**Kick-off memo: magnet through-feed grinding machine**

Makers of small electric motors grind their arc magnets on separate machines, one face at a time. They want one wet machine that grinds the outer arc, inner arc and both side faces in a single pass.

**Work.** Sintered, unmagnetised ferrite segments: finished R50 outside, R40 inside, 48 mm wide, 100 mm long. Stock is 0.4 mm on the inner arc and 0.3 mm on each side. The outer arc needs a finer surface than the rest. Thickness within ±0.05 mm.

**Output.** At least 1,500 parts an hour; feed adjustable from 0.6 to 4.5 m/min. Allow 300 N across and 100 N along the row at each grinding point.

**Use.** Hand loading, no higher than 920 mm. Tooling is changed from the operator's side. Each grinding point backs off at least 45 mm by hand, with under 50 N. The sludge is abrasive, and cakes when it dries.

**Site**
- Floor space 3.5 x 1.35 m, pipe ends included; mass up to 3.5 t.
- Supply 400 V, three-phase, 32 A.
- The customer's coolant unit stands behind: 70 L/min at 3 bar through a 19 mm hose. Its return basket has its rim 180 mm above the floor.
- Mist collector: 100 mm hose, 300 m³/h.
- EN 60204-1 and ISO 16089 apply. Nobody may reach a turning grinding wheel.

**Business.** 40 machines a year, at a works cost under €95,000.

**Our means.** We have sheet-metal, welding, turning, milling, grinding and assembly shops, and a paint line. Regular suppliers cover forgings, gears, castings in iron and light metal, heat treatment, plating, mouldings, rubber goods, extrusions, springs and switchgear.

The designer's answer:

## What the row must withstand

The blanks travel end to end, crown up. Three grinding points suffice: rough the outer arc, grind the inner arc and sides, then finish the outer arc with a finer grit.

Each wheel runs against the feed, so together they push back with 3 x 100 = 300 N. About 1,780 N of sliding contact on rails, fingers and backing shoe adds some 360 N at a friction of 0.2. The feed must therefore push about 660 N.

At 34 m/s, 100 N takes 3.4 kW at a wheel.

## Choices that shape the machine

| Question | Chosen | Rejected, and why |
|---|---|---|
| Moving the row | Two opposed tyres push it along fixed rails | Nests on a chain cover the inner arc, and each segment size needs a new set |
| Inner arc | Wheel from below, through a gap in the rail | Turning each part over needs another station and a second location |
| Spindle drive | Belt, with the motor folded back beside the spindle | In line, the motor ends 1,032 behind the work. With 346 in front, that makes 1,378 mm; the limit is 1,350 |
| Spindle type | Own cartridge with a standard motor | Three motor spindles with inverters work against the cost aim |
| Cabinet | Above the infeed belt | At the end of the base, overall length becomes 1,615 + 1,500 + 1,005 = 4,120 mm |
| Base | Ribbed iron box, about 1.2 t | A solid mineral casting of 3.0 x 1.0 x 0.34 m weighs about 2.3 t. With 1.7 t of other parts it breaks the 3.5 t limit |

## Holding a blank over a gap

The rails carry the inner arc. At the lower wheel their tips stand 50 mm apart, and a 100 mm blank bridges that gap.

The rails themselves set the cut. Before the lower wheel they lie 0.4 mm lower than after it, and the side guides stand 0.3 mm further out on each side. One wheel with two flanges grinds inner arc and sides together.

A sprung shoe backs the work from above. Its two springs give about 245 N each, so 490 N stand against the wheel's 300 N.

At each upper wheel two spring fingers reach under the rim. Their tips are 90 mm apart, less than one blank. The work lifts each by 0.4 mm, which at about 120 N/mm gives 48 N.

## One head, used three times

Column, slide, housing and height screw are common to all heads; only the lower shaft and its two M24 nuts differ in thread hand. This serves the cost aim.

The lower head is the same slide turned upside down. Upright, its motor would reach below the deck at 415 mm, even with the loading belt raised to the 920 mm limit.

- **Spindle:** the bearing pairs stand 490 mm apart, with the wheel 85 mm in front of the first pair's centre. Shaft bending under 300 N is about 0.01 mm. Eight springs preload the bearings with about 380 N.
- **Speed:** 2,890 x 112/125 = 2,590 rpm. A 250 mm wheel runs at 34 m/s.
- **Power:** three 4 kW motors take 7.8 A each, and the whole machine about 28 A. Motors of 5.5 kW, near 10.5 A each, would exceed the 32 A supply.
- **Setting:** a Tr30 x 3 screw moves the slide on 540 mm box ways, and a dial shows 0.05 mm a division.

Wheel, shim and flange come off towards the operator, because the spindle overhangs from behind.

## Pushing without crushing

The tyres pinch the row with 1,500 N. At a friction of 0.4 on each side they push 1,200 N, against the 660 N needed. The 0.4 is assumed: below 0.22 the row slips, so it must be measured on wet tyres before release.

If friction doubles in a jam, each tyre loads its bevel gearbox with 1,500 x 0.8 x 0.085 = 102 N m; the gearbox bears 120. Both gearboxes slide on one upright shaft, so the pinch can be set while they stay in step. An inverter sets the speed from 1 to 9.5 rpm.

A wedge and two cheeks fill the upper tyre's nip on the loading side.

Above them the wheel would turn bare within reach of whoever loads the belt. A fixed guard of stainless sheet therefore covers its face and rim, and hood, gate and feed housing close the other sides. Three screws hold it to the gate's post. Its roof still clears the tyre by 4 mm when the wheel is raised by its full 20 mm.

## Keeping sludge away from the ways

Columns, ways and spindle motors stand behind the trough, in a drive room under filtered air. The mist collector draws on the wet room, so air leaks from dry to wet.

Under the wheels the floor falls at 19° from both ends to a sump. A duct falling at 5° carries sludge through the base and ends with its lip 200 mm above the floor.

## Materials and processes at 40 a year

| Pieces | Material | Process, and what it asks |
|---|---|---|
| Base, rail bed, feed stand | Cast iron GJL-300 | Full-mould casting: no draft; raised pads limit the milling |
| Columns, slides | Cast iron GJL-300 | Sand casting: draft 1.5°; ways machined and scraped |
| Keep strips, gibs | Steel C45, bronze CuSn12 | Milled; strips ground, gibs scraped |
| Spindle shafts, housings, wheel hubs | Stainless 420 | Turned, hardened, ground; undercuts at the seats |
| Grinding wheels | Steel C45 | Turned, then plated with diamond in nickel; no dressing |
| Rails, side guides | Stainless 420 | Milled, hardened, ground |
| Trough, hood, feed wheel guard, cabinet | Stainless 304 | Laser, brake, welding |
| Tyres | Polyurethane | Turned from cast tube |
| Nip wedge, chute | Acetal | Milled from plate |
| Conveyor sides, slider beds | Aluminium 6061-T6 | Cut from plate or bar, anodised |
| Coolant nozzles | Stainless 304 | Bent tube, one bend radius |

Sheet, bar and foam patterns avoid dedicated press and moulding tools. Motors, gearboxes, bearings, belts, cocks, jets, switchgear and fasteners are bought.

## Order of assembly

1. Level the base. Fit the swarf duct, trough, gasket, rail bed and sloping floor.
2. Build the spindles on the bench. Fit columns, slides and height screws.
3. Add the feed unit, splash wall, manifold, tray and conveyors.
4. Fit the lower wheels, then the rails, upper grinding wheels, hold-downs and pressure unit.
5. Fit the hood, upper feed wheel and its guard, handwheels, cabinet and wiring.
6. Close with the outfeed cover and panels.

## Check against the brief

- **Output, 1,500 an hour:** to be tested. 3 m/min gives 1,800 parts an hour, if the wheels hold size at that feed.
- **Feed range:** met, 0.53 to 5.07 m/min against 0.6 to 4.5.
- **Grinding loads:** across, met: the rails bear the upper wheels' 300 N, and the shoe's 490 N exceeds the lower wheel's; along, to be tested with the tyres' wet friction.
- **Sludge:** to be tested, also after a stop that lets it cake on the floor and in the duct.
- **Thickness ±0.05 mm and surface:** to be tested. One dial division equals the tolerance, so the first parts must be gauged.
- **Loading height:** met, 830.5 mm at the belt and 870 mm over its guides between the clamps, whose posts reach 916 mm; the limit is 920.
- **Back-off, 45 mm:** met, 55 mm for the upper heads and 59.5 for the lower.
- **Hand force under 50 N:** to be tested. Lifting an estimated 1,700 N takes about 29 N at the rim, before friction in the ways.
- **Tooling from the operator's side:** to be tested in a full change.
- **Floor space:** met, 3,151 x 1,193 mm with pipes and handwheel, within 3,500 x 1,350.
- **Mass:** to be tested by weighing; the estimate is 2.9 t.
- **Supply:** met, about 28 of 32 A: 23.4 for the wheels, 3.7 for feed, belts and pump, the rest for control.
- **Coolant:** demand met, five jets of 12 L/min take 60 L/min at 3 bar; the flow left after losses in pipes and cocks is to be tested.
- **Return height:** met, the duct's lip at 200 mm clears the basket's rim at 180.
- **Mist collector:** hose size met; suction to be tested.
- **Standards:** to be tested, and with them the reach through the work tunnels to the grinding wheels, and through the gaps round the upper feed wheel's fixed guard. The front panel stays locked for 180 s after the main contactors drop; the wheels should coast for 100 s at most.
- **Cost:** not costed; a priced parts list must be set against the €95,000 before release. The common heads, standard motors and foam patterns serve it.

Weak spots still open:
- The lower wheel's flanges run at 37 m/s and can ask for 3.7 of the motor's 4 kW, before belt loss; its current at full cut must be measured.
- The ways have wipers only at the slides' upper ends, the screws have none, and there are no bellows, so they depend on the drive room staying clean. The lower ends, already tapped for them, must get wipers too, and the screws covers.
- The small handwheel has only 28 mm of finger room beside the cabinet; it must be tried in work gloves.
- The cabinet door may open only 105°; at about 110° its lower edge strikes the feed wheel's guard. A stay must hold it short of that.

design.py (build123d, millimetres) builds the pieces and their assembly, and ends with product, the parts list, where each made piece names the folder of its shop programs. Its other words: bodies: what moves as one, the first standing still; joins: how the copies of a body hold; joints: a tree, each at 0 in the pose drawn; stops: copies that meet at the end of a range; loops: pins that close a linkage; couples: gears, screws, belts and cables; springs: their two ends; order: each copy with the way it comes from, and how far; show: about six seconds of the product at work; limbs: a latch, tab or flap that bends as part of its piece; yearly: how many are made in a year; spec: the ratings, loads, sizes and flows of such a product; drives: what moves each axis; tools: tool points with their payload; harnesses: wires and cables with their ends, holds and runs, cut to length. Part 1 of 8:

FILE: design.py
"""Wet through-feed grinder for magnet segments. The work runs from right to left along y = 0."""

import math
from collections import defaultdict
from functools import cache

from build123d import *


# Sheet
SHEET, THIN = 2, 1.5

# Castings and fits
DRAFT = 1.5  # degrees
SLIP, RUN, TIGHT = 0.02, 0.05, 0.01  # play of a spigot, play of a running fit, interference under a bearing
UNDERCUT_W, UNDERCUT = 2.5, 0.6  # run-out for the grinding wheel: width, and depth on the diameter
GREASE_D, GROOVE_W, GROOVE_DEPTH = 5, 4, 1

# Base
BASE_L, BASE_Y = 3000, (-220, 780)
PLINTH_H, DECK, PAD = 75, 415, 420
PLINTHS_X = [(-1465, -920), (485, 1465)]
PLINTHS_Y = [(-205, -75), (635, 765)]
BASE_WALL, BASE_TOP, BASE_RIB, SOLE = 16, 22, 12, 40
CROSS_RIBS, LONG_RIBS = (-960, -590, -210, 160, 560, 1020), (105, 440)
FEET = [(x, sum(y) / 2) for x in (-1410, 1410) for y in PLINTHS_Y]  # levelling feet
FOOT_RECESS, FOOT_GAP, BASE_EARTH_AT, RISER_EARTH_AT = (76, 14), 2, (1172, 240), (1122, 240)

# The work: a segment of a ring, crown up
WORK_RO, WORK_RI, WORK_W, WORK_L = 50, 40, 48, 100  # rails, guides and wheels are changed with the work
WORK_Z = 798  # centre of both arcs
CROWN, RAIL_TOP, BELT_TOP = WORK_Z + WORK_RO, WORK_Z + WORK_RI, 830.5  # its two edges are ground flat, and stand on the belts
INNER_STOCK, CHORD_STOCK = 0.4, 0.3  # head 2 takes them off: before it, the rails lie so much lower and the guides so much further out
ROW_START, ROW_COUNT = 1260, 12

# Grinding heads: 1 roughs the outer arc, 2 grinds inner arc and chord from below, 3 finishes the outer arc
HEAD_PITCH, LOWER_X = 375, -400
HEADS_X = (LOWER_X + HEAD_PITCH, LOWER_X, LOWER_X - HEAD_PITCH)
UPPER_HEADS_X = HEADS_X[::2]
WHEEL_R, WHEEL_W, WHEEL_WEB, WHEEL_BORE, WHEEL_PCD = 125, 50, 30, 76.2, 104
WHEEL_FLANGE_D, WHEEL_FLANGE_T, WHEEL_SHIM_T, SPANNER_HOLE = 130, 12, 2, 10.2
LOWER_R, CHORD_R, CHORD_W, CHORD_ROOM, CHORD_CORNER = 120.5, 135, 60, 222, 4  # the lower wheel: radii of its arc and of its flanges
CHORD_LEAD, CHORD_EDGE = 0.4, 1  # beyond the work, each flange opens by so much, and ends in a chamfer
EDGE_Y = math.sqrt(WORK_RI ** 2 - (BELT_TOP - WORK_Z) ** 2)  # where the inner arc meets the flat of the edge
UPPER_Z, LOWER_Z = CROWN + WHEEL_R, RAIL_TOP - LOWER_R
HEAD_IN, HEAD_OUT = 5, 55  # travel toward and away from the work
LOWER_IN, TIP_GAP, TIP_X = 0.5, 0.5, 25  # head 2 stops just under the rails' tips, which reach over its wheel
LOWER_OUT = HEAD_IN + HEAD_OUT - LOWER_IN
SHIELD_PRESS = 0.2  # so far is each rubber shield pressed onto its wall
SHIELD_D, SHIELD_T, CUSHION_W, CUSHION_T, COLLAR_L = 236, 5, 12, 10, 19  # a foam ring, squeezed by 28 %, holds the rim of a spindle's shield on the wall
WHEEL_GUARD_R, WHEEL_GUARD_T, WHEEL_GUARD_FRONT, WHEEL_GUARD_SKIRT = 138, 3, -36, 15

# Column and slide
COLUMN_W, COLUMN_FRONT, COLUMN_REAR, COLUMN_TOP, COLUMN_WALL, COLUMN_PLATE = 330, 110, 430, 1285, 24, 30
WAY_Y, KEEP_Y, KEEP_T, WAYS_Z = 245, 277, 18, (573, 1113)
WAYS_MID, WAYS_L = sum(WAYS_Z) / 2, WAYS_Z[1] - WAYS_Z[0]
SLIDE_W, SLIDE_Z = 260, (-395, 85)  # from the spindle's axis; the motor lies toward -z
KEEP_X, KEEP_SCREWS, GIB_SCREWS = 153, (-240, -120, 0, 120, 240), (-180, -60, 60, 180)
GIB_Y = (WAY_Y + KEEP_Y) / 2
SLIDE_GROOVE_L, WAY_GROOVE_L = 440, 400
COLUMN_BOLTS, COLUMN_DOWELS, COLUMN_SPOT = [(-60, 180), (60, 180), (-110, 395), (110, 395)], [(-110, 340), (110, 340)], 36
COLUMN_INNER, COLUMN_RIBS, LIFTING_BAR = COLUMN_W / 2 - COLUMN_WALL, (-240, -80, 80, 240), 45
WAY_X, WAY_RUN_OUT, STOP_PAD_W, GREASE_X, WIPER_SCREWS_X = 92, 15, 100, 123, (101, 121)
GIB_NUT_X, SLIDE_FACES, SLIDE_SWELL, SLIDE_LAND_X = COLUMN_W / 2 - 2, (WAY_Y + SLIP, KEEP_Y - SLIP), 5.5, WAY_X - 4
WALL_BOSS_X, WALL_BOSS_Z, TROUGH_BOSS_Z = 130, (880, 1258), 800
SADDLE_W, CAP_L, CAP_EAR, CAP_GAP, CAPS_Y = 160, 100, 35, 1, (188, 490)
CAP_SCREWS = [(x, y) for x in (-66, 66) for y in (-28, 28)]
MOTOR_Y, MOTOR_PLATE_T, BELT_CENTRES, MOTOR_PCD, MOTOR_SPIGOT = 620, 15, 240, 130, 110  # IEC 112 B14
SADDLE_RELIEFS = [(CAPS_Y[0] + CAP_L / 2, CAPS_Y[1] - CAP_L / 2), (CAPS_Y[1] + CAP_L / 2, MOTOR_Y)]
PLATE_BOLTS_X, PLATE_BOLTS_Z, BELT_TAKE_UP = (-36, 36), (-102, -72), 16  # between the strands of the belt
PLATE_BOLTS = [(x, z) for x in PLATE_BOLTS_X for z in PLATE_BOLTS_Z]
TENSION_AT, TENSION_H, TENSION_SCREW_X, TENSION_Y, MOTOR_PAD_Z = (44, -142), 16, 14, 11, -115
MOTOR_RIB_X, MOTOR_RIB_T, MOTOR_RIB_H, MOTOR_RIB_Z, BELT_GUARD_W = 77, 10, 70, (-305, 30), 176  # a rib on each side of the belt
GUARD_SCREWS = [(x, z) for x in (-99, 99) for z in (50, -BELT_CENTRES - 50)]
SPINDLE_PULLEY_D, MOTOR_PULLEY_D, MOTOR_HUB_L, PULLEY_W, BELT_Y = 125, 112, 61, 50, 665  # 2590 rpm, 34 m/s at the rim

# Spindle
HOUSING_D, HOUSING_Y, END_CAP_PCD = 100, (60, 601), 86
SPINDLE_MID, SHOULDER, SPINDLE_BEARING = 330, 230, (40, 68, 15)
TAPER_AT, TAPER_D, TAPER_L = 303, 38, 60  # 1:5, at both ends
HOUSING_L, HOUSING_BORE, BEARING_PAIR = HOUSING_Y[1] - HOUSING_Y[0], 52, 2 * SPINDLE_BEARING[2]
SPRING_RING_L, PRELOAD_GAP, PRELOAD_L, PRELOAD_SPRINGS = 22, 2, 19, (59, 8)  # 8 springs of 50 N on a circle of 59
PRELOAD_SPRING = 1, 6, 10, 25  # wire, outside, active coils, free length
HOUSING_SEATS = (SPINDLE_MID - SHOULDER - HOUSING_Y[0], SPINDLE_MID + SHOULDER - SPRING_RING_L - PRELOAD_GAP - HOUSING_Y[0])
SPACER_L, LABYRINTH_L, CAP_SPIGOT, CAP_T, CAP_SEAT, CAP_RING_Z = 29.5, 10.5, 10, 12, 6.5, -4
SPINDLE_THREADS = [(40, 287, 300), (24, TAPER_AT + TAPER_L + 1, TAPER_AT + TAPER_L + 19)]  # size, from, to
PULLER_THREAD = (SPINDLE_MID - TAPER_AT - TAPER_L, -24)

# Height screw
SCREW_Y, SCREW_Z, SCREW_PITCH = 190, 1102, 3  # Tr30 x 3
BRACKET_ARM, BRACKET_H, BRACKET_SEAT, BRACKET_SCREW_X, NUT_PCD = 69, 107, 60, 32, 60
THRUST_PCD, THRUST_TOP, THRUST_SPIGOT, THRUST_FLANGE = 112, 1327, 55, 14
LEAD_NUT_D, LEAD_NUT_L, LEAD_NUT_FLANGE, NUT_GREASE_Z, NUT_PAD_Y = 44, 40, 12, 19, 42
DIAL_Z, LOCK_R, DIAL_LOCK_L, HANDWHEEL_Z = 1328, 32, 25, 1395
BRACKET_BACK, LEAD_THREAD_L, LEAD_SEAT = KEEP_Y - 3 - SCREW_Y, 114, HANDWHEEL_Z - SCREW_Z
LEAD_NUT_THREAD = (THRUST_TOP - SCREW_Z, THRUST_TOP + 12 - SCREW_Z)
DIAL_D, DIAL_FLANGE, DIAL_TICKS, TICK_L, TICK_W, TICK_DEPTH = 80, 18, 60, 3.5, 1, 0.3

# Handwheels: diameter, rim, rise, hub, hub length, and bore
HEAD_HUB_L, SMALL_HUB_L = 36, 24
HANDWHEELS = {"Head handwheel": (296, 28, 42, 58, HEAD_HUB_L, 18), "Grip handwheel": (150, 20, 29, 36, SMALL_HUB_L, 12),
              "Small handwheel": (110, 16, 27, 32, SMALL_HUB_L, 12), "Guide handwheel": (90, 16, 22, 32, SMALL_HUB_L, 12)}
HEAD_KEY_Z, SMALL_KEY_Z, LEAD_TOP_THREAD = 17.5, 12, (LEAD_SEAT + HEAD_HUB_L + 2, LEAD_SEAT + HEAD_HUB_L + 15)
SPOKES = (45, 165, 285)

# Feed unit
FEED_X, FEED_R, TYRE_W, RIM_D, FEED_BOLT_PCD = 410, 85, 36, 140, 90
RIM_WEB, RIM_BORE, FEED_HUB_NOSE, FEED_HUB_BACK = 16, 50, -14, 22
PINCH = 0.5  # so far is each tyre pressed onto the work
FEED_Z = (CROWN + FEED_R - PINCH, RAIL_TOP - INNER_STOCK - FEED_R + PINCH)
FEED_IN, FEED_OUT, SMALL_PITCH = 5, 20, 4  # Tr20 x 4
STAND_W, STAND_Y, STAND_WALL, STAND_FOOT, SHELF_Z, STAND_TOP = 210, (108, 410), 14, 25, 640, 1285
STAND_BOLTS, STAND_DOWELS = [(x, y) for x in (-55, 55) for y in (150, 350)], [(0, 150), (0, 350)]
POSTS, POST_D, POST_BUSH, POST_SEAT = [(-62, 208), (62, 208)], 30, (34, 30), 22
GRIP_X, GRIP_Y, GRIP_WHEELS_Z, GRIP_SCREWS_Z = 57, 150, (1360, 1496), (945, 655)
CARRIAGE_W, CARRIAGE_Y, CARRIAGE_H, QUILL_D = 176, (115, 255), 130, 80
QUILL_NOSE, QUILL_Y, FEED_BEARING, GRIP_NUT_D = 34, 50, (30, 62, 16), 32
CIRCLIP_D, CIRCLIP_W, FLOAT = 65, 2.15, 0.2
CIRCLIP_GROOVES = [(y, y + CIRCLIP_W) for y in (QUILL_Y - CIRCLIP_W, QUILL_Y + FEED_BEARING[2], CARRIAGE_Y[1] - FEED_BEARING[2] - FLOAT - CIRCLIP_W)]
GEARBOX_SCREWS = [(x, z) for x in (-70, 70) for z in (-45, 45)]
GEARBOX_FLANGE, GEARBOX_AXIS, GEARBOX_SHIM_T = (164, 116), 65, 1
UPRIGHT_Y, REDUCER_PCD = CARRIAGE_Y[1] + GEARBOX_SHIM_T + GEARBOX_AXIS, 134
FEED_KEYS_Y, UPRIGHT_KEY_Z, POST_COLLAR_W = (13, CARRIAGE_Y[1] + 22), STAND_TOP + 27, 15
GRIP_NUT_L, GRIP_NUT_FLANGE, GRIP_NUT_THREAD = 40, 8, (-37, 5)
BOSS_H, BOSS_FLANGE, BOSS_PCD, SMALL_NUT_PCD, BOSS_BEARING = 55, 10, 58, 44, (17, 30, 9)
BOSS_SPOT_Y, BOSS_PORTS_Z, BOSS_LOCK_L, SUPPORT_T = 21, 38, 20, 3  # nipple, thumb screw and the washer under the bearing
FEED_HOUSING_X, FEED_HOUSING_REAR, FEED_HOUSING_TOP = (301, 524), 430, 1310
FEED_HOUSING_SCREWS_X, LAP_Z, LAP_SCREW_Z = (328, 498), 830, 841
FEED_HOUSING_FEET = [(x, FEED_HOUSING_REAR + 14) for x in FEED_HOUSING_SCREWS_X]

# Floor of the grinding room: it falls from both ends to a sump under head 2, from which a duct leads out through the base
SUMP_X, SUMP_Z, SUMP_W, SLOPE = -480, 480, 100, 19  # wet fragments slide from 17 degrees, and the wheels' coolant flushes the sludge down
SLOPE_X, SLOPE_EDGE, APRON_LAP, APRON_OPENING, SHELF_W, SHELF_T, SHELF_END = (-1206.3, 306), -95, 9, 104, 120, 15, 180
SPOUT_AT, SPOUT_L, SPOUT_HOLE = (SUMP_X, -140), 122, 88
DUCT_W, DUCT_H, DUCT_SPAN, DUCT_Z, DUCT_FALL = 120, 80, (-50, 990), 366, 5  # span and height count at its top, under the spout; the fall in degrees
DUCT_FLANGE, DUCT_FLANGE_T, DUCT_SCREWS = (190, 120), 4, [(x, z) for x in (-82, 82) for z in (-45, 45)]

# Rail bed, rails and hold-downs
BED_X, BED_W, BED_TOP, BED_FLANGE_W, BED_FLANGE_T, BED_PAD_W, BED_GASKET_T = (-1180, 1200), 100, 800, 184, 25, 156, 4
BED_BOLTS = [(-1145 + 385 * i, y) for i in range(7) for y in (-66, 66)]
WHEEL_BAY, TYRE_BAY, TYRE_BAY_Z = (-575, -258), (308, 505), 630  # gaps for the lower grinding wheel and the lower feed wheel
BED_DOWELS, BED_EYES, BED_BAND_Z, BOLT_SPOT = [(-1100, -66), (1120, -66)], [(-510, SUMP_Z), (640, 560)], 700, 24
LEDGE_Z, GUIDE_H, RAIL_SCREW_Y, RAIL_CROWN_W = 820, 16, 38, WORK_W - 2
RAIL_SCREW_Z, RAIL_DOWEL_DEPTH, DOWEL_SLOT = 811, 14, 4  # the second dowel of each rail stands in a slot, and only sets its line
RAIL_ARCS_Z = {"Entry rail": WORK_Z - INNER_STOCK, "Middle rail": WORK_Z - INNER_STOCK, "Exit rail": WORK_Z}  # centre of the crown
RAIL_LEAD_INS = {"Entry rail": (25, 0.6), "Middle rail": (25, 0.6), "Exit rail": (6, 0.4)}  # length and fall
RAIL_SCREWS = {"Entry rail": (522, 558), "Middle rail": (-235, 50, 285), "Exit rail": (-1070, -835, -600)}
SIDE_GUIDES = {"Long side guide": (144, 904, (-396, -112, 112, 396)), "Short side guide": (-814, 644, (-287, -182, 0, 182, 287))}
TUNNELS_X, TUNNEL_L, TUNNEL_H, TUNNEL_BORE, TUNNEL_SEAT = (256, -996), 110, 22, (52, 15), 10  # on two screws of the side guides
SLUICES = {-1: 20, 1: 4}  # room over the sloping floor under the left and the right side of the hood
SIDE_SCREWS_Z = (725, 760)
HOLD_X, HOLD_Z, HOLD_T, FOOT_T, FOOT_SCREW_X = 130, CROWN + 25, 12, 16, 12
FOOT_ROOT, FOOT_TIP, FOOT_FINGER, FOOT_PRESS, FOOT_BEND = 20, 85, 3.2, 0.4, 0.5  # the work lifts each finger by 0.4, or half a degree
ROLLER_X, ROLLER_D, ROLLER_W, ROLLER_PINCH = 180, 50, 16, 0.3
RAM_X, RAM_D, RAM_Z, RAM_GUIDE_Z, RAM_IN, RAM_OUT, DOG_Z = -306, 40, 907, (960, 1080), 5, 20, 1000
UPRIGHT_BOLTS = [(x, z) for x in (-241, -207) for z in SIDE_SCREWS_Z]
UPRIGHT_T, CROSSHEAD_T, CROSSHEAD_SEAT = 20, 20, 13
RAM_L, RAM_NUT_L, RAM_GUIDE_W, RAM_SCREWS = 140, 50, 72, [(-11, 0), (11, 0)]
DOG_D, DOG_PLAY, DOG_FLOOR = 10, 0.2, 12.5
PRESS_TIP, PRESS_WHEEL_Z = -72, 1352
RAM_GUIDE_SCREWS = [(x, z) for x in (-24, 24) for z in (20, 90)]
SHOE_PINS, SHOE_H, SPRING_L, SHOE_LIFT = (-45, 45), 14.5, 25, 4
SHOE_GUIDE_W, SHOE_GUIDE_L, SHOE_BUSH = 112, 55, (12, 20)
SHOE_DROP, SHOE_SCREW_L, SHOE_SCREW_THREAD = 0.5, SPRING_L + SHOE_GUIDE_L, 13  # the work lifts the shoe by its drop
SHOE_SPRING, SHOE_L, SHOE_W, SHOE_FLARE = (3, 20, 3.5, 30.5), 160, 30, (12, 2)
GATE_X, GATE_W, GATE_TOP, GATE_SCREWS_Z = 525, 36, 1030, (932, 967, 1002)
GATE_FACE, GATE_SCREW_X = -1, 8

# Guards of the feed wheels' nips; places on the wedge count from the nip
TYRE_GUARD_Z, TYRE_GUARD_T, TYRE_GUARD_SCREWS_X, TYRE_GUARD_SCREW_Z, TYRE_GUARD_SCREW_Y = 590, 3, (345, 470), 604, 20
WEDGE_R, WEDGE_W, WEDGE_TIP, WEDGE_SCREWS_Z = 89.5, 42, 51, (50, 72)
WEDGE_BACK = GATE_X + GATE_FACE - FEED_X
CHEEK_T, CHEEK_SCREWS = 4, [(72, 14), (90, 14)]

# Guard of the upper feed wheel: its roof leaves room for the wheel to rise, and for the cabinet's door to pass over its right part
FEED_GUARD_X, FEED_GUARD_Y, FEED_GUARD_LOW, FEED_GUARD_T = (304, 521), (-BED_W / 2 - HOLD_T, 94), 770, 3
FEED_GUARD_ROOF, FEED_GUARD_SCREWS = [(304, 1104), (359, 1104), (455, 1034), (543, 1034)], [(514, z) for z in (800, 905, 1010)]
FEED_GUARD_NOTCH = (300, 318), (66, 100), (1100, 1110)  # for the coolant tube
FEED_WING_X, FEED_WING_FRONT = (520, 522), 27

# Conveyors: T10 belts on pulleys of 24 teeth; the drive pulley is the left one
T10_D, T10_BACK, T10_TOOTH, T10_W, T10_TEETH = 74.6, 2, 2.5, 58, 24  # the side plates keep the belts on track
CONVEYOR_Z = BELT_TOP - T10_BACK - T10_D / 2
INFEED_X, INFEED_L, OUTFEED_X, OUTFEED_L = 650, 620, -1440, 245
CONVEYOR_GAP, CONVEYOR_T, ADAPTER_L, TAKE_UP, NIP_GAP = 60, 12, 56, 15, 2
ADAPTER_SEAT, SOCKET_SCREW_Z, IDLER_SHOULDER, SMALL_BEARING = 15, 38, 19, (15, 32, 9)  # bearing 6002
CONVEYOR_OUT, IDLER_SHIM_T = CONVEYOR_GAP / 2 + CONVEYOR_T, 1.8
INFEED_BOLTS, OUTFEED_BOLTS, TONGUE_Z = (725, 775, 1125, 1175), (-1160, -1120), 720
INFEED_BED_SCREWS, OUTFEED_BED_SCREWS, BED_SCREW_Z = (80, 330, 560), (75, 170), 25
CHUTE_SCREWS, ADAPTER_SCREWS, GEARHEAD_PCD = [(-70, 0), (-135, -22)], [(-30, 0), (30, 0)], 104
CHUTE_SLOT_X, CHUTE_SLOT_W = -102, 12
FILLER_SCREWS = [(-28, -55), (-28, -74)]
CLAMPS_X, CLAMP_W, CLAMP_TOP, CLAMP_Z, CLAMP_SCREW_X = (911, 1167), 72, 916, 895, 22
INFEED_GUIDE_X, INFEED_GUIDE_Z, INFEED_GUIDE_Y = (602, 1308), (832, 870), (25, 31)

# Trough
TROUGH_X, TROUGH_Y, RIM, BACK_RIM, RIM_W, TROUGH_BEND = (-1209, 1506), (-225, 100), 852, 861, 33, 4
TROUGH_SCREWS = [(400 + 350 * i, -160) for i in range(4)]  # under the sloping floor, the rail bed clamps the trough
TROUGH_DRAINS_X, TRAY_DRAIN_X, DRAIN_D, DRAIN_L = (1440, -1080), -1320, 76, 740
DRAIN_Z = DECK + DRAIN_D / 2
NOTCH_W, NOTCH_Z, GUTTER_X, GUTTER_H = 2 * CONVEYOR_OUT + 16, TONGUE_Z - 20, (-1236, -1199), 70  # where the outfeed belt leaves the trough
SPLASH_WALL_Z, QUILL_SILL = 840, 885
WALL_Y = TROUGH_Y[1] - 2 * SHEET  # wet face of splash wall and feed housing

# Hood
HOOD_X, HOOD_Y, HOOD_TOP, HOOD_LIP = (-950, 300), (-170, 740), 1325, 1250
HOOD_MID, HOOD_L = sum(HOOD_X) / 2, HOOD_X[1] - HOOD_X[0]
CHANNEL_W, CHANNEL_H = 18, 20
PANEL_Z, PANEL_D, PANEL_PLAY, HANDLE_X, HANDLE_Z, HANDLE_PITCH = (832, 1265), 13, 3, 393, 968, 132
PANEL_Y = HOOD_Y[0] - (CHANNEL_W + PANEL_D) / 2
HOOD_SCREWS = [(x - 16, y) for x in HOOD_X for y in (160, 440, 690)]
REAR_SCREWS = [(HOOD_MID + x, z) for x in (-607, 607) for z in (470, 835, 1200)]
INTERLOCK_Y, INTERLOCK_Z, INTERLOCK_PITCH, INTERLOCK_SIZE = -136, 1190, 100, (60, 130, 40)
BOLT_AT, BOLT_D, BOLT_TIP, BOLT_THROW, STRIKER_T = (273, 1225), 10, -182, 13, 10  # of the guard lock
HOOD_FAN_AT, HOOD_FAN_W, HOOD_FAN_T, HOOD_FAN_PCD = (625, 1165), 180, 65, 216
MIST_AT, MIST_D, MIST_L = (205, 965), 100, 700
WALL_SEAL_W, WALL_SEAL_PRESS = 9, 0.5

# Coolant
PIPE_Y, MANIFOLD_Z, MANIFOLD_X, MANIFOLD_BORE, COCK_Z, FEED_COCK_X = 78, 1279, (-935, 290), 18, 1250, 340
TUBE_D, TUBE_WALL, TUBE_BEND, TUBE_Z, COCK_DROP = 12, 1.5, 24, 1200, 25
COCK_DX, RINSE_X, INLET_X, CLIP_AT = -100, -600, 220, (-1040, 824)
CLIP_SCREW = (CLIP_AT[0], CLIP_AT[1] - 18)
G18, G14, G38, G12 = 9.73, 13.16, 16.66, 20.96
JET_L, JET_THREAD, JET_SOCKET = 12, 6.5, 8.5
FLOW_SWITCH_X, FLOW_SWITCH_L = 175, 70

# Outfeed unit
TRAY_X, TRAY_Y, TRAY_KNEE, TRAY_TOE = (-1600, -1222), (-95, 100), 485, -1476
TRAY_BOLTS_X, TRAY_BOLT_Z, TRAY_FOOT_Y = (-1440, -1260), 462, -130
COVER_X, COVER_STEP, COVER_Y, COVER_Z, BAND_Z = (-1615, -1110), -1285, (-300, 102), (676, 962), 862
COVER_SCREWS, COVER_FOOT, COVER_FOOT_T = [(-1560, 838), (-1260, 838)], (-1286, 658), 3
VENT_AT, VENT_R, VENT_PITCH = (-1441, 814), 66, 21
KNOB_X, KNOB_Z, GUIDE_ROD_X, GUIDE_RANGE = -1451, 923, -1405, (-8, 4)
GUIDE_THREADS, GUIDE_BOSS_L = [(12, -290, -228), (10, 26, 36)], 40  # size, from, to
GUIDE_FACE, GUIDE_HEAD, GUIDE_L, GUIDE_COLLAR_W = -WORK_W / 2 - 1, 30, 200, 11
GUIDE_WASHER_T, WAVE_WASHER_T, WAVE_GAP = 2.5, 0.5, 0.6
GUIDE_LEAD_IN = (GUIDE_L, -5), (GUIDE_L - 30, 0)
LID_X, LID_W, LID_H, LID_T, LID_HANDLE_PITCH = (-1448, -1117), 200, 64, 4, 104
WIPER_Z = 946

# Riser and cabinet; places on the cabinet count from its lower left front corner
RISER_X, RISER_Y, RISER_T, RISER_PLATE = (530, 1342), (110, 530), 4, 6
RISER_BOLTS = [(x, y) for x in (570, 1302) for y in (150, 380)]
RISER_SCREWS = [(x, z) for x in (552, 1320) for z in (470, 985)]
CABINET_AT, CABINET_W, CABINET_D, CABINET_H = (525, 20, 1040), 1005, 400, 600
DOOR_D, FRAME_Y, FRAME_W, HINGE_AT, HINGES_Z = 20, 23, 18, (-6, 26), (110, 490)
SCREEN_AT, SCREEN_PLATE, SCREEN_CUT = (166, 485), (320, 225), (192, 122)
BUTTONS_X, BUTTONS_Z, LEGEND_UP = [356 + 68 * i for i in range(8)], (558, 486, 414), 27
DEVICE_HOLE = 22.5
LOCK_SQUARE, LOCK_CAM_T, LOCK_GRIP, GASKET_EDGE, GASKET_W = 8, 6, 18, 4, 15
CRANK_R, CRANK_ANGLE, CRANK_PIN = 28, 45, 6  # the lock's cam lifts the latch bar as it swings from so far below level to so far above
LATCH_X, LATCH_W, LATCH_T, LATCH_Y, LATCH_GUIDE = 964, 22, 6, FRAME_Y + SHEET, 10
LATCH_LIFT = 2 * CRANK_R * math.sin(math.radians(CRANK_ANGLE))
KEEPER_W, KEEPER_H, LATCH_RAMP = 10, 14, (20, 4.5)  # tabs of the frame, level with the hinges; run and rise of the bar's ramps
WELL_DEPTH, WELL_FLOOR, WELL_MOUTH = 25, 58, 144  # the cabinet's side stands back from the small handwheel
SPEED_AT, METER_AT, ISOLATOR_AT, LOCK_AT, PILOT_AT = (914, 522), (914, 458), (914, 239), (914, 172), (868, 409)
RATING_AT, LEGENDS_AT = (914, 573), [(967, 585), (914, 410), (914, 319)]
PLATE_Y, RAILS_Z, DUCTS_Z, RAIL_L, RAIL_SCREWS_X = 373, (470, 275, 105), (560, 380, 170), 860, (-400, -200, 0, 200, 400)
PLATE_SCREWS = [(x, z) for x in (92, 913) for z in (45, 520)]
FAN_AT, FILTER_AT, FAN_CUT = (180, 110), (250, 470), 125
SIDE_DUCT_X, SIDE_DUCT_Z, SIDE_DUCT_L, SIDE_DUCT_SCREWS = 52, 365, 430, (-160, 160)

# Switchgear by rail: piece and the places of its copies
STARTERS_X = [170 + 54 * i for i in range(7)]  # infeed, feed, heads 1 to 3, outfeed, pump
TERMINALS_X, EARTH_X, CONTROL_STRIP_X = STARTERS_X + [575], 629, 764  # the last block of terminals is the supply's
GEAR_SIZES = {"Main breaker": (54, 85, 70), "Motor breaker": (45, 90, 78), "Control breaker": (36, 85, 70), "Power supply": (40, 90, 114),
              "Controller": (160, 90, 75), "Safety relay": (45, 100, 115), "Main contactor": (45, 85, 98), "Contactor": (45, 78, 90),
              "Safety timer": (22.5, 100, 115), "Inverter": (45, 110, 112), "Fuse block": (50, 72, 70),
              "Power terminals": (40, 48, 46), "Earth terminals": (50, 48, 46), "Control terminals": (190, 48, 46)}
SWITCHGEAR = [{"Motor breaker": STARTERS_X, "Main contactor": [575, 629], "Main breaker": [710], "Control breaker": [791], "Power supply": [872]},
              {"Contactor": STARTERS_X[:1] + STARTERS_X[2:], "Inverter": STARTERS_X[1:2], "Safety timer": [575], "Safety relay": [629], "Controller": [791],
               "Fuse block": [899]},
              {"Power terminals": TERMINALS_X, "Earth terminals": [EARTH_X], "Control terminals": [CONTROL_STRIP_X]}]

# Cable ways
CABLE_Y, CABLE_Z, CONDUIT_D, BUSH_L, SADDLE_HOLE = 490, 450, 40, 12, 18
CONDUIT_L = RISER_X[0] + RISER_T - HOOD_X[1] + SHEET + 2 * BUSH_L
SADDLES_X, OUTFEED_CABLE_Z = (220, -110, -440, -820), 560
GLAND_Y, SIGNAL_GLANDS_X, FLOOR_GLANDS = 345, [683, 710, 737], (12, 16, 16, 16, 16, 12, 16, 25, 12, 12, 12, 12)  # in the cabinet's floor
FEED_CABLE_Z, SIGNALS_Z, WALL_GLAND_AT = 880, (700, 660, 740), (278, 1100)  # signals: guard lock, flow switch, hood fan
SIGNAL_TIES_Y = (490, 516, 464)
SOCKETS_Y, SOCKET_Z, SOCKET_HOLE, SOCKET_PCD = (290, 410), 580, 56, 85
EARTH_STUD_AT, DOOR_STUD_AT, RISER_STUD_Z, EARTH_GLAND_X = (EARTH_X, 270), (260, 190), 500, EARTH_X + 18

# Origins of the large pieces, whose sizes count from the machine's datum
TROUGH_AT, BED_AT, HOOD_AT = (TROUGH_X[0], 0, DECK), (0, 0, PAD), (HOOD_MID, 0, HOOD_TOP)
TRAY_AT, COVER_AT, RISER_AT = (TRAY_X[1], 0, DECK), (COVER_X[0], 0, COVER_Z[1]), (RISER_X[0], RISER_Y[0], DECK)
FEED_AT, PRESS_AT = (FEED_X, 0, PAD), (RAM_X, 0, BED_TOP)

# Standard threads: pitch and clearance hole
PITCH = {4: 0.7, 5: 0.8, 6: 1, 8: 1.25, 10: 1.5, 12: 1.75, 16: 2, 20: 2.5, G18: 0.907, G14: 1.337, G38: 1.337, G12: 1.814}
CLEAR = {4: 4.5, 5: 5.5, 6: 6.6, 8: 9, 10: 11, 12: 13.5, 16: 17.5}
WASHER_T, LOCK_WASHER_T, END_WASHER_T = {6: 1.6, 10: 2, 12: 2.5}, 2, 4
BONDED_SEAL_T = {6: 1, 12: 1.5}
CLINCH_HOLE, GLAND_HOLE = 8.7, {12: 12.5, 16: 16.5, 25: 25.5}
KEYWAYS = {12: (4, 7.8), 18: (6, 11.8), 25: (8, 15.8), 28: (8, 17.3)}  # DIN 6885 in a hub: width, and floor from the axis

ADD, CUT = Mode.ADD, Mode.SUBTRACT
RIGHT, LEFT, REAR, FRONT, UP, DOWN = (1, 0, 0), (-1, 0, 0), (0, 1, 0), (0, -1, 0), (0, 0, 1), (0, 0, -1)
CENTRE = [(0, 0)]


# ---------------------------------------------------------------- Features
# A span is (from, to), or one number for a width about zero. Places across an axis keep the order x, y, z.

def ends(span):
    return sorted(span) if isinstance(span, (tuple, list)) else (-span / 2, span / 2)


def about(middle, width):
    return middle - width / 2, middle + width / 2


def inset(span, by):
    low, high = ends(span)
    return low + by, high - by


def ring(d, count, start=45, centre=(0, 0)):
    turns = [math.radians(start + 360 * i / count) for i in range(count)]
    return [(centre[0] + d / 2 * math.cos(t), centre[1] + d / 2 * math.sin(t)) for t in turns]


def both_sides(half):
    """A whole outline from its half on the positive side."""
    return half + [(-u, *rest) for u, *rest in reversed(half)]


def lean(depth):
    """How far a face with draft falls back over that depth."""
    return depth * math.tan(math.radians(DRAFT))


def rectangle(u, v, radius=0):
    (u0, u1), (v0, v1) = ends(u), ends(v)
    return [(u0, v0, radius), (u1, v0, radius), (u1, v1, radius), (u0, v1, radius)]


def across(axis, level):
    """The plane across an axis at that level, and the way of the axis."""
    return {"x": (Plane.YZ.offset(level), RIGHT), "y": (Plane.XZ.offset(-level), REAR), "z": (Plane.XY.offset(level), UP)}[axis]


def datum(origin):
    """Lets a piece that stands at origin be sized from the machine's datum."""
    return Locations(-Vector(origin))


def outline(corners):
    """A sketch through corners (u, v) or (u, v, radius)."""
    with BuildSketch(mode=Mode.PRIVATE) as sketch:
        with BuildLine():
            Polyline([c[:2] for c in corners], close=True)
        make_face()
        for u, v, radius in (c for c in corners if len(c) == 3 and c[2]):
            fillet(sketch.vertices().sort_by_distance((u, v, 0))[0], radius)
    return sketch.sketch


def pull(sketch, axis, span, mode=ADD):
    low, high = ends(span)
    plane, way = across(axis, low)
    add(extrude(plane * sketch, high - low, dir=way, mode=Mode.PRIVATE), mode=mode)


def drafted(axis, corners, parting, span, mode=ADD):
    """A prism that narrows from the mould's parting toward the ends of span."""
    plane, way = across(axis, parting)
    face, halves = (plane * outline(corners)).face(), []
    for depth in (end - parting for end in ends(span) if end != parting):
        toward = Vector(way) * depth
        halves.append(extrude(face if face.normal_at().dot(toward) > 0 else -face, abs(depth), taper=DRAFT, mode=Mode.PRIVATE))
    add(Part() + halves, mode=mode)


def prism(axis, corners, span, mode=ADD):
    pull(outline(corners), axis, span, mode)


def plate(axis, u, v, span, radius=0, mode=ADD):
    prism(axis, rectangle(u, v, radius), span, mode)


def rooms(cells, radius):
    """Cored rooms (x, y, z) with all their corners filleted."""
    with BuildPart(mode=Mode.PRIVATE) as cores:
        for cell in cells:
            block(*cell)
        fillet(cores.edges(), radius)
    add(cores.part, mode=CUT)


def block(x, y, z, mode=ADD):
    spans = [ends(s) for s in (x, y, z)]
    with Locations(tuple(low for low, _ in spans)):
        Box(*(high - low for low, high in spans), align=Align.MIN, mode=mode)


def rounds(axis, d, span, at=CENTRE, mode=ADD):
    with BuildSketch(mode=Mode.PRIVATE) as sketch, Locations(*at):
        Circle(d / 2)
    pull(sketch.sketch, axis, span, mode)


def holes(axis, d, span, at=CENTRE):
    rounds(axis, d, span, at, CUT)


def tapped(axis, m, face, depth, at=CENTRE):
    """Blind threads from a face; a negative depth runs against the axis. The drill goes three pitches further."""
    holes(axis, m, (face, face + depth), at)
    holes(axis, round(m - PITCH[m], 1), (face, face + depth + math.copysign(3 * PITCH[m], depth)), at)


def reamed(axis, d, face, depth, at=CENTRE):
    """Blind holes for dowels; the drill goes a little further."""
    holes(axis, d, (face, face + depth), at)
    holes(axis, d - 0.2, (face, face + depth + math.copysign(1.5, depth)), at)


def slots(axis, width, length, angle, span, at=CENTRE, mode=CUT):
    with BuildSketch(mode=Mode.PRIVATE) as sketch, Locations(*at):
        SlotCenterToCenter(length, width, rotation=angle)
    pull(sketch.sketch, axis, span, mode)


def hexagon(flats, span, mode=ADD):
    with BuildSketch(mode=Mode.PRIVATE) as sketch:
        RegularPolygon(flats / 2, 6, major_radius=False)
    pull(sketch.sketch, "z", span, mode)


def turned(corners, mode=ADD):
    """Revolves corners (diameter, z) or (diameter, z, radius) about z."""
    revolve(Plane.XZ * outline([(d / 2, *rest) for d, *rest in corners]), Axis.Z, mode=mode)


def flank(start, steps, edge, side):
    """The corners of steps (diameter, up to z) outside (1) or inside (-1); edges are chamfered by edge, or by a step's third number."""
    free = -side * math.inf
    sizes, corners = [free] + [s[0] for s in steps] + [free], []
    for (d, to, *own), before, after in zip(steps, sizes, sizes[2:]):
        first, last = (max(0, min(own[0] if own else edge, side * (d - other) / 2)) for other in (before, after))
        corners += [(d - 2 * side * first, start), (d, start + first), (d, to - last), (d - 2 * side * last, to)]
        start = to
    return list(dict.fromkeys((round(d, 6), round(z, 6)) for d, z in corners))


def stepped(start, steps, bore=0, edge=0):
    """A shaft or bush along z from start, through steps (diameter, up to z); its bore is one diameter, or steps too."""
    inside = bore if isinstance(bore, list) else [(bore, steps[-1][1])]
    turned(flank(start, steps, edge, 1) + flank(start, inside, edge if bore else 0, -1)[::-1])


def folded(axis, line, t, span, inside=None, mode=ADD):
    """Sheet of thickness t on the left of line, bent at its corners; the inside radius is t, unless one is given."""
    points, inside = [Vector(*p) for p in line], inside or t
    ways = [(b - a).normalized() for a, b in zip(points, points[1:])]
    near, far = [], []
    for p, before, after in zip(points, ways[:1] + ways, ways + ways[-1:]):
        turn = before.cross(after).Z
        q = p + Vector(UP).cross(before + after) * (t / (1 + before.dot(after)))
        radii = (0, 0) if abs(turn) < 1e-6 else (inside + t, inside) if turn > 0 else (inside, inside + t)
        near.append((p.X, p.Y, radii[0]))
        far.append((q.X, q.Y, radii[1]))
    prism(axis, near + far[::-1], span, mode)


def pan(x, z, depth, t):
    """A sheet on y = 0 with four edges folded toward +y and relieved corners."""
    (x0, x1), (z0, z1) = ends(x), ends(z)
    folded("z", [(x0, depth), (x0, 0), (x1, 0), (x1, depth)], t, inset(z, 2.5 * t))
    folded("x", [(depth, z1), (0, z1), (0, z0), (depth, z0)], t, inset(x, 2.5 * t))


def keyseat(d, width, depth, span):
    """A round-ended seat on the +y side of a shaft along z."""
    slots("y", width, span[1] - span[0] - width, 90, (d / 2 - depth, d), [(0, sum(span) / 2)])


def keyway(bore, span):
    """On the +y side of a bore along z."""
    width, floor = KEYWAYS[bore]
    block(width, (0, floor), span, CUT)


def form_rim(radius, width, bore, concave, land=0):
    """A disc whose rim has the work's outer arc (concave) or its inner arc, with that radius in the middle and a land at each side."""
    arc, half = WORK_RO if concave else WORK_RI, width / 2
    sag = arc - math.sqrt(arc ** 2 - half ** 2)
    edge = radius + (sag if concave else -sag)
    side = [(edge, half)] * (land > 0) + [(edge, half + land), (bore / 2 + 1, half + land), (bore / 2, half + land - 1)]
    with BuildSketch(Plane.XZ, mode=Mode.PRIVATE) as sketch:
        with BuildLine():
            Polyline(side + [(r, -z) for r, z in reversed(side)])
            ThreePointArc((edge, -half), (radius, 0), (edge, half))
        make_face()
    revolve(sketch.sketch, Axis.Z)


def taper_bore(mouth, way):
    turned([(0, mouth), (TAPER_D, mouth), (TAPER_D - TAPER_L / 5, mouth + way * TAPER_L), (0, mouth + way * TAPER_L)], CUT)


def finned(core, over, count, span):
    with BuildSketch(mode=Mode.PRIVATE) as sketch:
        Circle(core / 2)
        with PolarLocations(core / 2, count):
            Rectangle(over - core, 4)
    pull(sketch.sketch, "z", span)


# ---------------------------------------------------------------- Base, trough and rails

BASE_PADS = [rectangle(BED_X, BED_PAD_W, 10), rectangle(about(FEED_X, STAND_W), STAND_Y, 10),
             rectangle(about(LOWER_X, 2 * HEAD_PITCH + COLUMN_W), (COLUMN_FRONT, COLUMN_REAR), 10)]
# Threads of the deck that need a boss under them: size, face, depth, places
BASE_THREADS = [(12, PAD, 24, BED_BOLTS + [(FEED_X + x, y) for x, y in STAND_BOLTS]),
                (16, PAD, 30, [(head + x, y) for head in HEADS_X for x, y in COLUMN_BOLTS]),
                (10, DECK, 22, RISER_BOLTS), (8, DECK, 23, [(x, TRAY_FOOT_Y) for x in TRAY_BOLTS_X])]
BASE_DOWELS = BED_DOWELS + [(FEED_X + x, y) for x, y in STAND_DOWELS] + [(head + x, y) for head in HEADS_X for x, y in COLUMN_DOWELS]
DOWEL_DEPTH, BASE_CORNER, BASE_EDGE = 18, 24, 8


def duct_z(y):
    """The height of the swarf duct's middle."""
    fall = math.radians(DUCT_FALL)
    return DUCT_Z - (y - SPOUT_AT[1]) * math.tan(fall) - DUCT_H / 2 / math.cos(fall)


DUCT_EXIT_Z = duct_z(BASE_Y[1] + DUCT_FLANGE_T / 2)


@cache
def base_casting():
    """Ribbed iron casting, open below. The windows in its ends take the slings and the levelling spanner."""
    under, ribs_from = DECK - BASE_TOP, 155
    room_x, room_y = inset(BASE_L, BASE_WALL), inset(BASE_Y, BASE_WALL)

    def bays(room, ribs):
        faces = [room[0], *(face for rib in ribs for face in about(rib, BASE_RIB)), room[1]]
        return list(zip(faces[::2], faces[1::2]))

    bays_x, bays_y = bays(room_x, CROSS_RIBS), bays(room_y, LONG_RIBS)
    with BuildPart() as part:
        plate("z", BASE_L, BASE_Y, (PLINTH_H, DECK), BASE_CORNER)
        fillet(part.edges().group_by(Axis.Z)[-1] + part.edges().group_by(Axis.Z)[0], BASE_EDGE)
        # Ribs, with a core opening in each bay
        rooms([(x, y, (ribs_from - 30, under)) for x in bays_x for y in bays_y], 12)
        holes("x", 100, inset(room_x, 100), [(sum(y) / 2, (ribs_from + under) / 2) for y in bays_y])
        holes("y", 100, inset(room_y, 100), [(sum(x) / 2, (ribs_from + under) / 2) for x in bays_x])
        plate("z", room_x, room_y, (PLINTH_H + BASE_WALL, ribs_from), 10, CUT)
        plate("z", room_x, (PLINTHS_Y[0][1], PLINTHS_Y[1][0]), (PLINTH_H, ribs_from), 10, CUT)
        for y in PLINTHS_Y:
            for x in PLINTHS_X:
                plate("z", x, y, (FOOT_GAP, PLINTH_H), 10)
            rooms([(inset(x, BASE_WALL), inset(y, BASE_WALL), (SOLE, ribs_from - 20)) for x in PLINTHS_X], 10)
            for side in (-1, 1):
                plate("x", inset(y, 15), (110, 260), (side * room_x[1], side * BASE_L / 2), 25, CUT)
        # The way of the swarf duct
        holes("z", SPOUT_HOLE, (under - BASE_RIB, DECK), [SPOUT_AT])
        for y in (*LONG_RIBS, BASE_Y[1] - BASE_WALL / 2):
            plate("y", about(SUMP_X, DUCT_W + 14), about(duct_z(y), DUCT_H + 16), about(y, BASE_WALL), 10, CUT)
        # Pads, and bosses under the threads
        for pad in BASE_PADS:
            prism("z", pad, (DECK, PAD))
        rounds("z", 38, (under - 20, under + 1), [place for *_, row in BASE_THREADS for place in row])
    return part.part


def make_base():
    with BuildPart() as part:
        add(base_casting())
        for m, face, depth, row in BASE_THREADS:
            tapped("z", m, face, -depth, row)
        reamed("z", 10, PAD, -DOWEL_DEPTH, BASE_DOWELS)
        tapped("z", 6, DECK, -12, TROUGH_SCREWS + HOOD_SCREWS + [BASE_EARTH_AT, RISER_EARTH_AT] + FEED_HOUSING_FEET)
        tapped("z", 5, DECK, -10, [(x, CABLE_Y + SADDLE_HOLE) for x in SADDLES_X])
        holes("y", 6, (BASE_Y[1] - BASE_WALL, BASE_Y[1]), [(SUMP_X + x, DUCT_EXIT_Z + z) for x, z in DUCT_SCREWS])
        holes("z", 20, (0, SOLE), FEET)
        holes("z", FOOT_RECESS[0], (0, FOOT_RECESS[1]), FEET)
    return part.part


def make_trough():
    """Rim, front and floor. The base's pad stands through the floor."""
    front, back = TROUGH_Y
    with BuildPart() as part, datum(TROUGH_AT):
        folded("x", [(front + RIM_W, RIM), (front, RIM), (front, DECK), (back - SHEET, DECK)], SHEET, TROUGH_X, TROUGH_BEND)
        plate("z", inset(BED_X, -2), BED_PAD_W + 4, (DECK, PAD), 10, CUT)
        holes("z", CLEAR[6], (DECK, PAD), TROUGH_SCREWS)
        holes("z", DRAIN_D + 0.4, (DECK, PAD), [SPOUT_AT])
    return part.part


def make_trough_back():
    wall = (TROUGH_Y[1] - SHEET, TROUGH_Y[1])
    with BuildPart() as part, datum(TROUGH_AT):
        plate("y", TROUGH_X, (DECK, BACK_RIM), wall)
        plate("y", about(FEED_X, QUILL_D + 40), (LAP_Z, QUILL_SILL), wall, 4)  # shuts the feed housing's slot under the upper quill
        slots("y", HOUSING_D + 6, LOWER_IN + LOWER_OUT, 90, wall, [(LOWER_X, LOWER_Z + (LOWER_IN - LOWER_OUT) / 2)])
        slots("y", QUILL_D + 4, FEED_IN + FEED_OUT, 90, wall, [(FEED_X, FEED_Z[1] + (FEED_IN - FEED_OUT) / 2)])
        plate("y", about(INFEED_X, 96), (CONVEYOR_Z - 48, BACK_RIM + 10), wall, 4, CUT)
        holes("y", DRAIN_D - 4, wall, [(x, DRAIN_Z) for x in TROUGH_DRAINS_X])
        holes("y", CLEAR[6], wall, [(LOWER_X + x, z) for x, z in TROUGH_BOSSES])
        holes("y", CLINCH_HOLE, wall, [(x, LAP_SCREW_Z) for x in FEED_HOUSING_SCREWS_X] + [CLIP_SCREW])
    return part.part


def trough_end(notched=False):
    """The left one is notched for the outfeed conveyor."""
    front, back = inset(TROUGH_Y, SHEET)
    top = RIM - DECK - SHEET
    with BuildPart() as part:
        prism("x", [(front, SHEET, TROUGH_BEND), (back, SHEET), (back, top), (front, top, TROUGH_BEND)], (0, SHEET))
        if notched:
            plate("x", NOTCH_W, (NOTCH_Z - DECK, top + 10), (0, SHEET), 4, CUT)
    return part.part


def make_trough_left_end():
    return trough_end(notched=True)


def make_trough_right_end():
    return trough_end()


def make_drain_stub():
    """Level with the floor; it takes the water that falls outside the grinding room. It ends behind the base, where it takes a 76 hose."""
    with BuildPart() as part:
        stepped(0, [(DRAIN_D, DRAIN_L)], DRAIN_D - 4)
    return part.part


def slope_z(x):
    return SUMP_Z + max(0, abs(x - SUMP_X) - SUMP_W / 2) * math.tan(math.radians(SLOPE))


def slope_line(span, drop=0):
    """The sloping floor from left to right."""
    return [(x, slope_z(x) - drop) for x in (span[0], *about(SUMP_X, SUMP_W), span[1])]


def make_trough_slope():  # the front part of the sloping floor; it leaves room for the rail bed to pass
    with BuildPart() as part, datum(TROUGH_AT):
        folded("y", slope_line(SLOPE_X)[::-1], SHEET, (TROUGH_Y[0] + SHEET, SLOPE_EDGE))
        holes("z", DRAIN_D - 4, (SUMP_Z - SHEET, SUMP_Z), [SPOUT_AT])
    return part.part


def make_bed_apron():
    """The rest of the sloping floor, round the rail bed. It is bedded in polyurethane sealant, with a bead along the bed and the trough's back."""
    with BuildPart() as part, datum(TROUGH_AT):
        folded("y", slope_line(SLOPE_X), SHEET, (SLOPE_EDGE - APRON_LAP, TROUGH_Y[1] - SHEET - 1))
        for notch in zip(inset(SLOPE_X, -SHEET), inset(WHEEL_BAY, 3)):
            folded("y", [(x, slope_z(x) - SHEET) for x in sorted(notch)], 3 * SHEET, APRON_OPENING, mode=CUT)
    return part.part


def make_sump_spout():
    with BuildPart() as part:
        stepped(0, [(DRAIN_D, SPOUT_L)], DRAIN_D - 4)
    return part.part


def duct_section(by=0):
    return rectangle(inset(DUCT_W, by), inset((-DUCT_H, 0), by), 2 * SHEET - by)


def make_swarf_duct():  # 36 l/min run down it at 0.8 m/s, and carry sludge and broken work to the tank's basket
    with BuildPart() as part:
        prism("y", duct_section(), DUCT_SPAN)
        prism("y", duct_section(SHEET), DUCT_SPAN, CUT)
        holes("z", SPOUT_HOLE, (-SHEET, 0))
    return part.part


def make_duct_end():
    with BuildPart() as part:
        prism("y", duct_section(), (DUCT_SPAN[0] - SHEET, DUCT_SPAN[0]))
    return part.part


def make_duct_flange():
    thick = (0, DUCT_FLANGE_T)
    with BuildPart() as part:
        plate("y", *DUCT_FLANGE, thick, 8)
        plate("y", DUCT_W + 0.2, DUCT_H + 0.8, thick, 2 * SHEET, CUT)
        holes("y", CLEAR[6], thick, DUCT_SCREWS)
    return part.part

def trough_gusset(side):  # fills the room under the rim beside the left (-1) or the right (1) side of the hood
    front = TROUGH_Y[0] + SHEET
    back, low, top = front + RIM_W - 3, sluice_z(side) - DECK, RIM - DECK - SHEET
    with BuildPart() as part:
        prism("x", [(front, low), (back, low, 4), (back, top), (front, top, TROUGH_BEND)], SHEET)
    return part.part


def sluice_z(side):
    return round(slope_z(HOOD_MID + side * HOOD_L / 2)) + SHEET + SLUICES[side]


def make_left_gusset():
    return trough_gusset(-1)


def make_right_gusset():
    return trough_gusset(1)


def make_gutter():  # lines the notch, and bridges the gap between trough and tray
    with BuildPart() as part, datum(TROUGH_AT):
        folded("x", both_sides([(-NOTCH_W / 2, NOTCH_Z + GUTTER_H), (-NOTCH_W / 2, NOTCH_Z)]), SHEET, GUTTER_X)
    return part.part


def make_bed_gasket():  # the rail bed squeezes it by a quarter as it comes down on its pad
    with BuildPart() as part:
        plate("z", inset(BED_X, -14), BED_FLANGE_W, (0, BED_GASKET_T), 10)
        plate("z", inset(BED_X, -2), BED_PAD_W + 4, (0, BED_GASKET_T), 10, CUT)
    return part.part


# Left edge and height of each stretch of the rail bed
TONGUE_SPAN = (TONGUE_Z - 15, TONGUE_Z + 20)
BED_STEPS = [(BED_X[0], TONGUE_SPAN[1]), (-1095, BED_TOP), (WHEEL_BAY[0], SUMP_Z), (WHEEL_BAY[1], BED_TOP), (TYRE_BAY[0], TYRE_BAY_Z),
             (TYRE_BAY[1], BED_TOP), (575, BED_EYES[1][1]), (700, TONGUE_SPAN[1]), (800, BED_EYES[1][1]), (1100, TONGUE_SPAN[1]), (BED_X[1], PAD)]
BED_STRETCHES = [((left, right), z) for (left, z), (right, _) in zip(BED_STEPS, BED_STEPS[1:])]
PEDESTALS, TONGUES = ([span for span, z in BED_STRETCHES if z == top] for top in (BED_TOP, TONGUE_SPAN[1]))


@cache
def rail_bed_casting():
    """Hollow iron beam: pedestals carry the rails, tongues the conveyors, and the lower wheels run in the gaps."""
    wall, half, flange, tongue = 14, BED_W / 2 - 3, PAD + BED_FLANGE_T + 2, TONGUE_SPAN[1]
    inner = half - wall
    with BuildPart() as part, datum(BED_AT):
        top_line = [(x, z, 12 * (z < tongue)) for span, z in BED_STRETCHES for x in span]
        left, right = inset(BED_X, -14)
        prism("y", [(left, PAD), (left, flange), (BED_X[0], flange, 6), *top_line, (BED_X[1], flange, 6), (right, flange), (right, PAD)], BED_FLANGE_W)
        prism("x", both_sides([(BED_FLANGE_W / 2, PAD), (BED_FLANGE_W / 2, flange), (half, flange, 6), (half, BED_TOP)]), (left, right), Mode.INTERSECT)
        plate("z", (left, right), BED_FLANGE_W, (PAD, BED_TOP), 10, Mode.INTERSECT)
        # A shelf on each side and the floor of the wheel's bay carry the apron
        shelf, rise = (BED_X[0], SHELF_END), slope_line(WHEEL_BAY, SHELF_T)[2:]
        prism("y", slope_line(shelf) + slope_line(shelf, SHELF_T)[::-1], SHELF_W)
        prism("y", slope_line(WHEEL_BAY) + [(x, SUMP_Z - wall) for x in WHEEL_BAY[::-1]], 2 * half)
        prism("y", rise + [(x, flange) for x, _ in rise[::-1]], 2 * inner, CUT)
        for x, y in BED_BOLTS:
            if x < shelf[1]:
                plate("z", about(x, BOLT_SPOT + 8), about(y, BOLT_SPOT + 1), (flange + wall, BED_TOP), 4, CUT)
        for span, z in BED_STRETCHES:
            if z == BED_TOP:
                room = [(-inner, PAD), (inner, PAD), (inner, z - 28, 8), (-18, z - 28, 8), (-18, z - 92, 8), (-inner, z - 110, 8)]
            else:
                room = both_sides([(inner, PAD), (inner, z - (60 if z == tongue else wall), 8)])
            prism("x", room, inset(span, wall * (z >= tongue)), CUT)
        for span in PEDESTALS:  # pad for the hold-downs
            block(span, (-BED_W / 2, -half), (BED_BAND_Z, BED_TOP))
        block(TYRE_BAY, (-BED_W / 2, -half), (TYRE_GUARD_Z, TYRE_BAY_Z))  # pad for the tyre's guard
        for span in TONGUES:
            for side in (-1, 1):
                block(span, (side * CONVEYOR_GAP / 2, side * BED_W / 2), TONGUE_SPAN, CUT)
        for x, z in BED_EYES:
            rounds("z", 44, (z - 48, z), [(x, 0)])
    return part.part


def make_rail_bed():
    front, flange = -BED_W / 2, PAD + BED_FLANGE_T
    brackets = [head + x for head in UPPER_HEADS_X for x in (-HOLD_X, HOLD_X, ROLLER_X)] + [GATE_X]
    with BuildPart() as part:
        add(rail_bed_casting())
        with datum(BED_AT):
            holes("z", CLEAR[12], (PAD, flange), BED_BOLTS)
            holes("z", BOLT_SPOT, (flange, BED_TOP), BED_BOLTS)
            holes("z", 10, (PAD, BED_TOP), BED_DOWELS)
            for x, z in BED_EYES:  # for eye bolts
                tapped("z", 16, z, -28, [(x, 0)])
            tapped("z", 8, BED_TOP, -17, [(x, y) for row in RAIL_SCREWS.values() for x in row for y in (-RAIL_SCREW_Y, RAIL_SCREW_Y)])
            reamed("z", 8, BED_TOP, -RAIL_DOWEL_DEPTH, [(row[i], 0) for row in RAIL_SCREWS.values() for i in (0, -1)])
            tapped("y", 8, front, 18, [(x, z) for x in brackets for z in SIDE_SCREWS_Z])
            tapped("y", 10, front, 18, UPRIGHT_BOLTS)
            tapped("y", 6, front, 11, [(x, TYRE_GUARD_SCREW_Z) for x in TYRE_GUARD_SCREWS_X])
            holes("z", 6, (TYRE_GUARD_Z, TYRE_BAY_Z), [(x, TYRE_GUARD_SCREW_Y) for x in TYRE_GUARD_SCREWS_X])
            holes("y", CLEAR[8], BED_W, [(x, TONGUE_Z) for x in INFEED_BOLTS + OUTFEED_BOLTS])
    return part.part
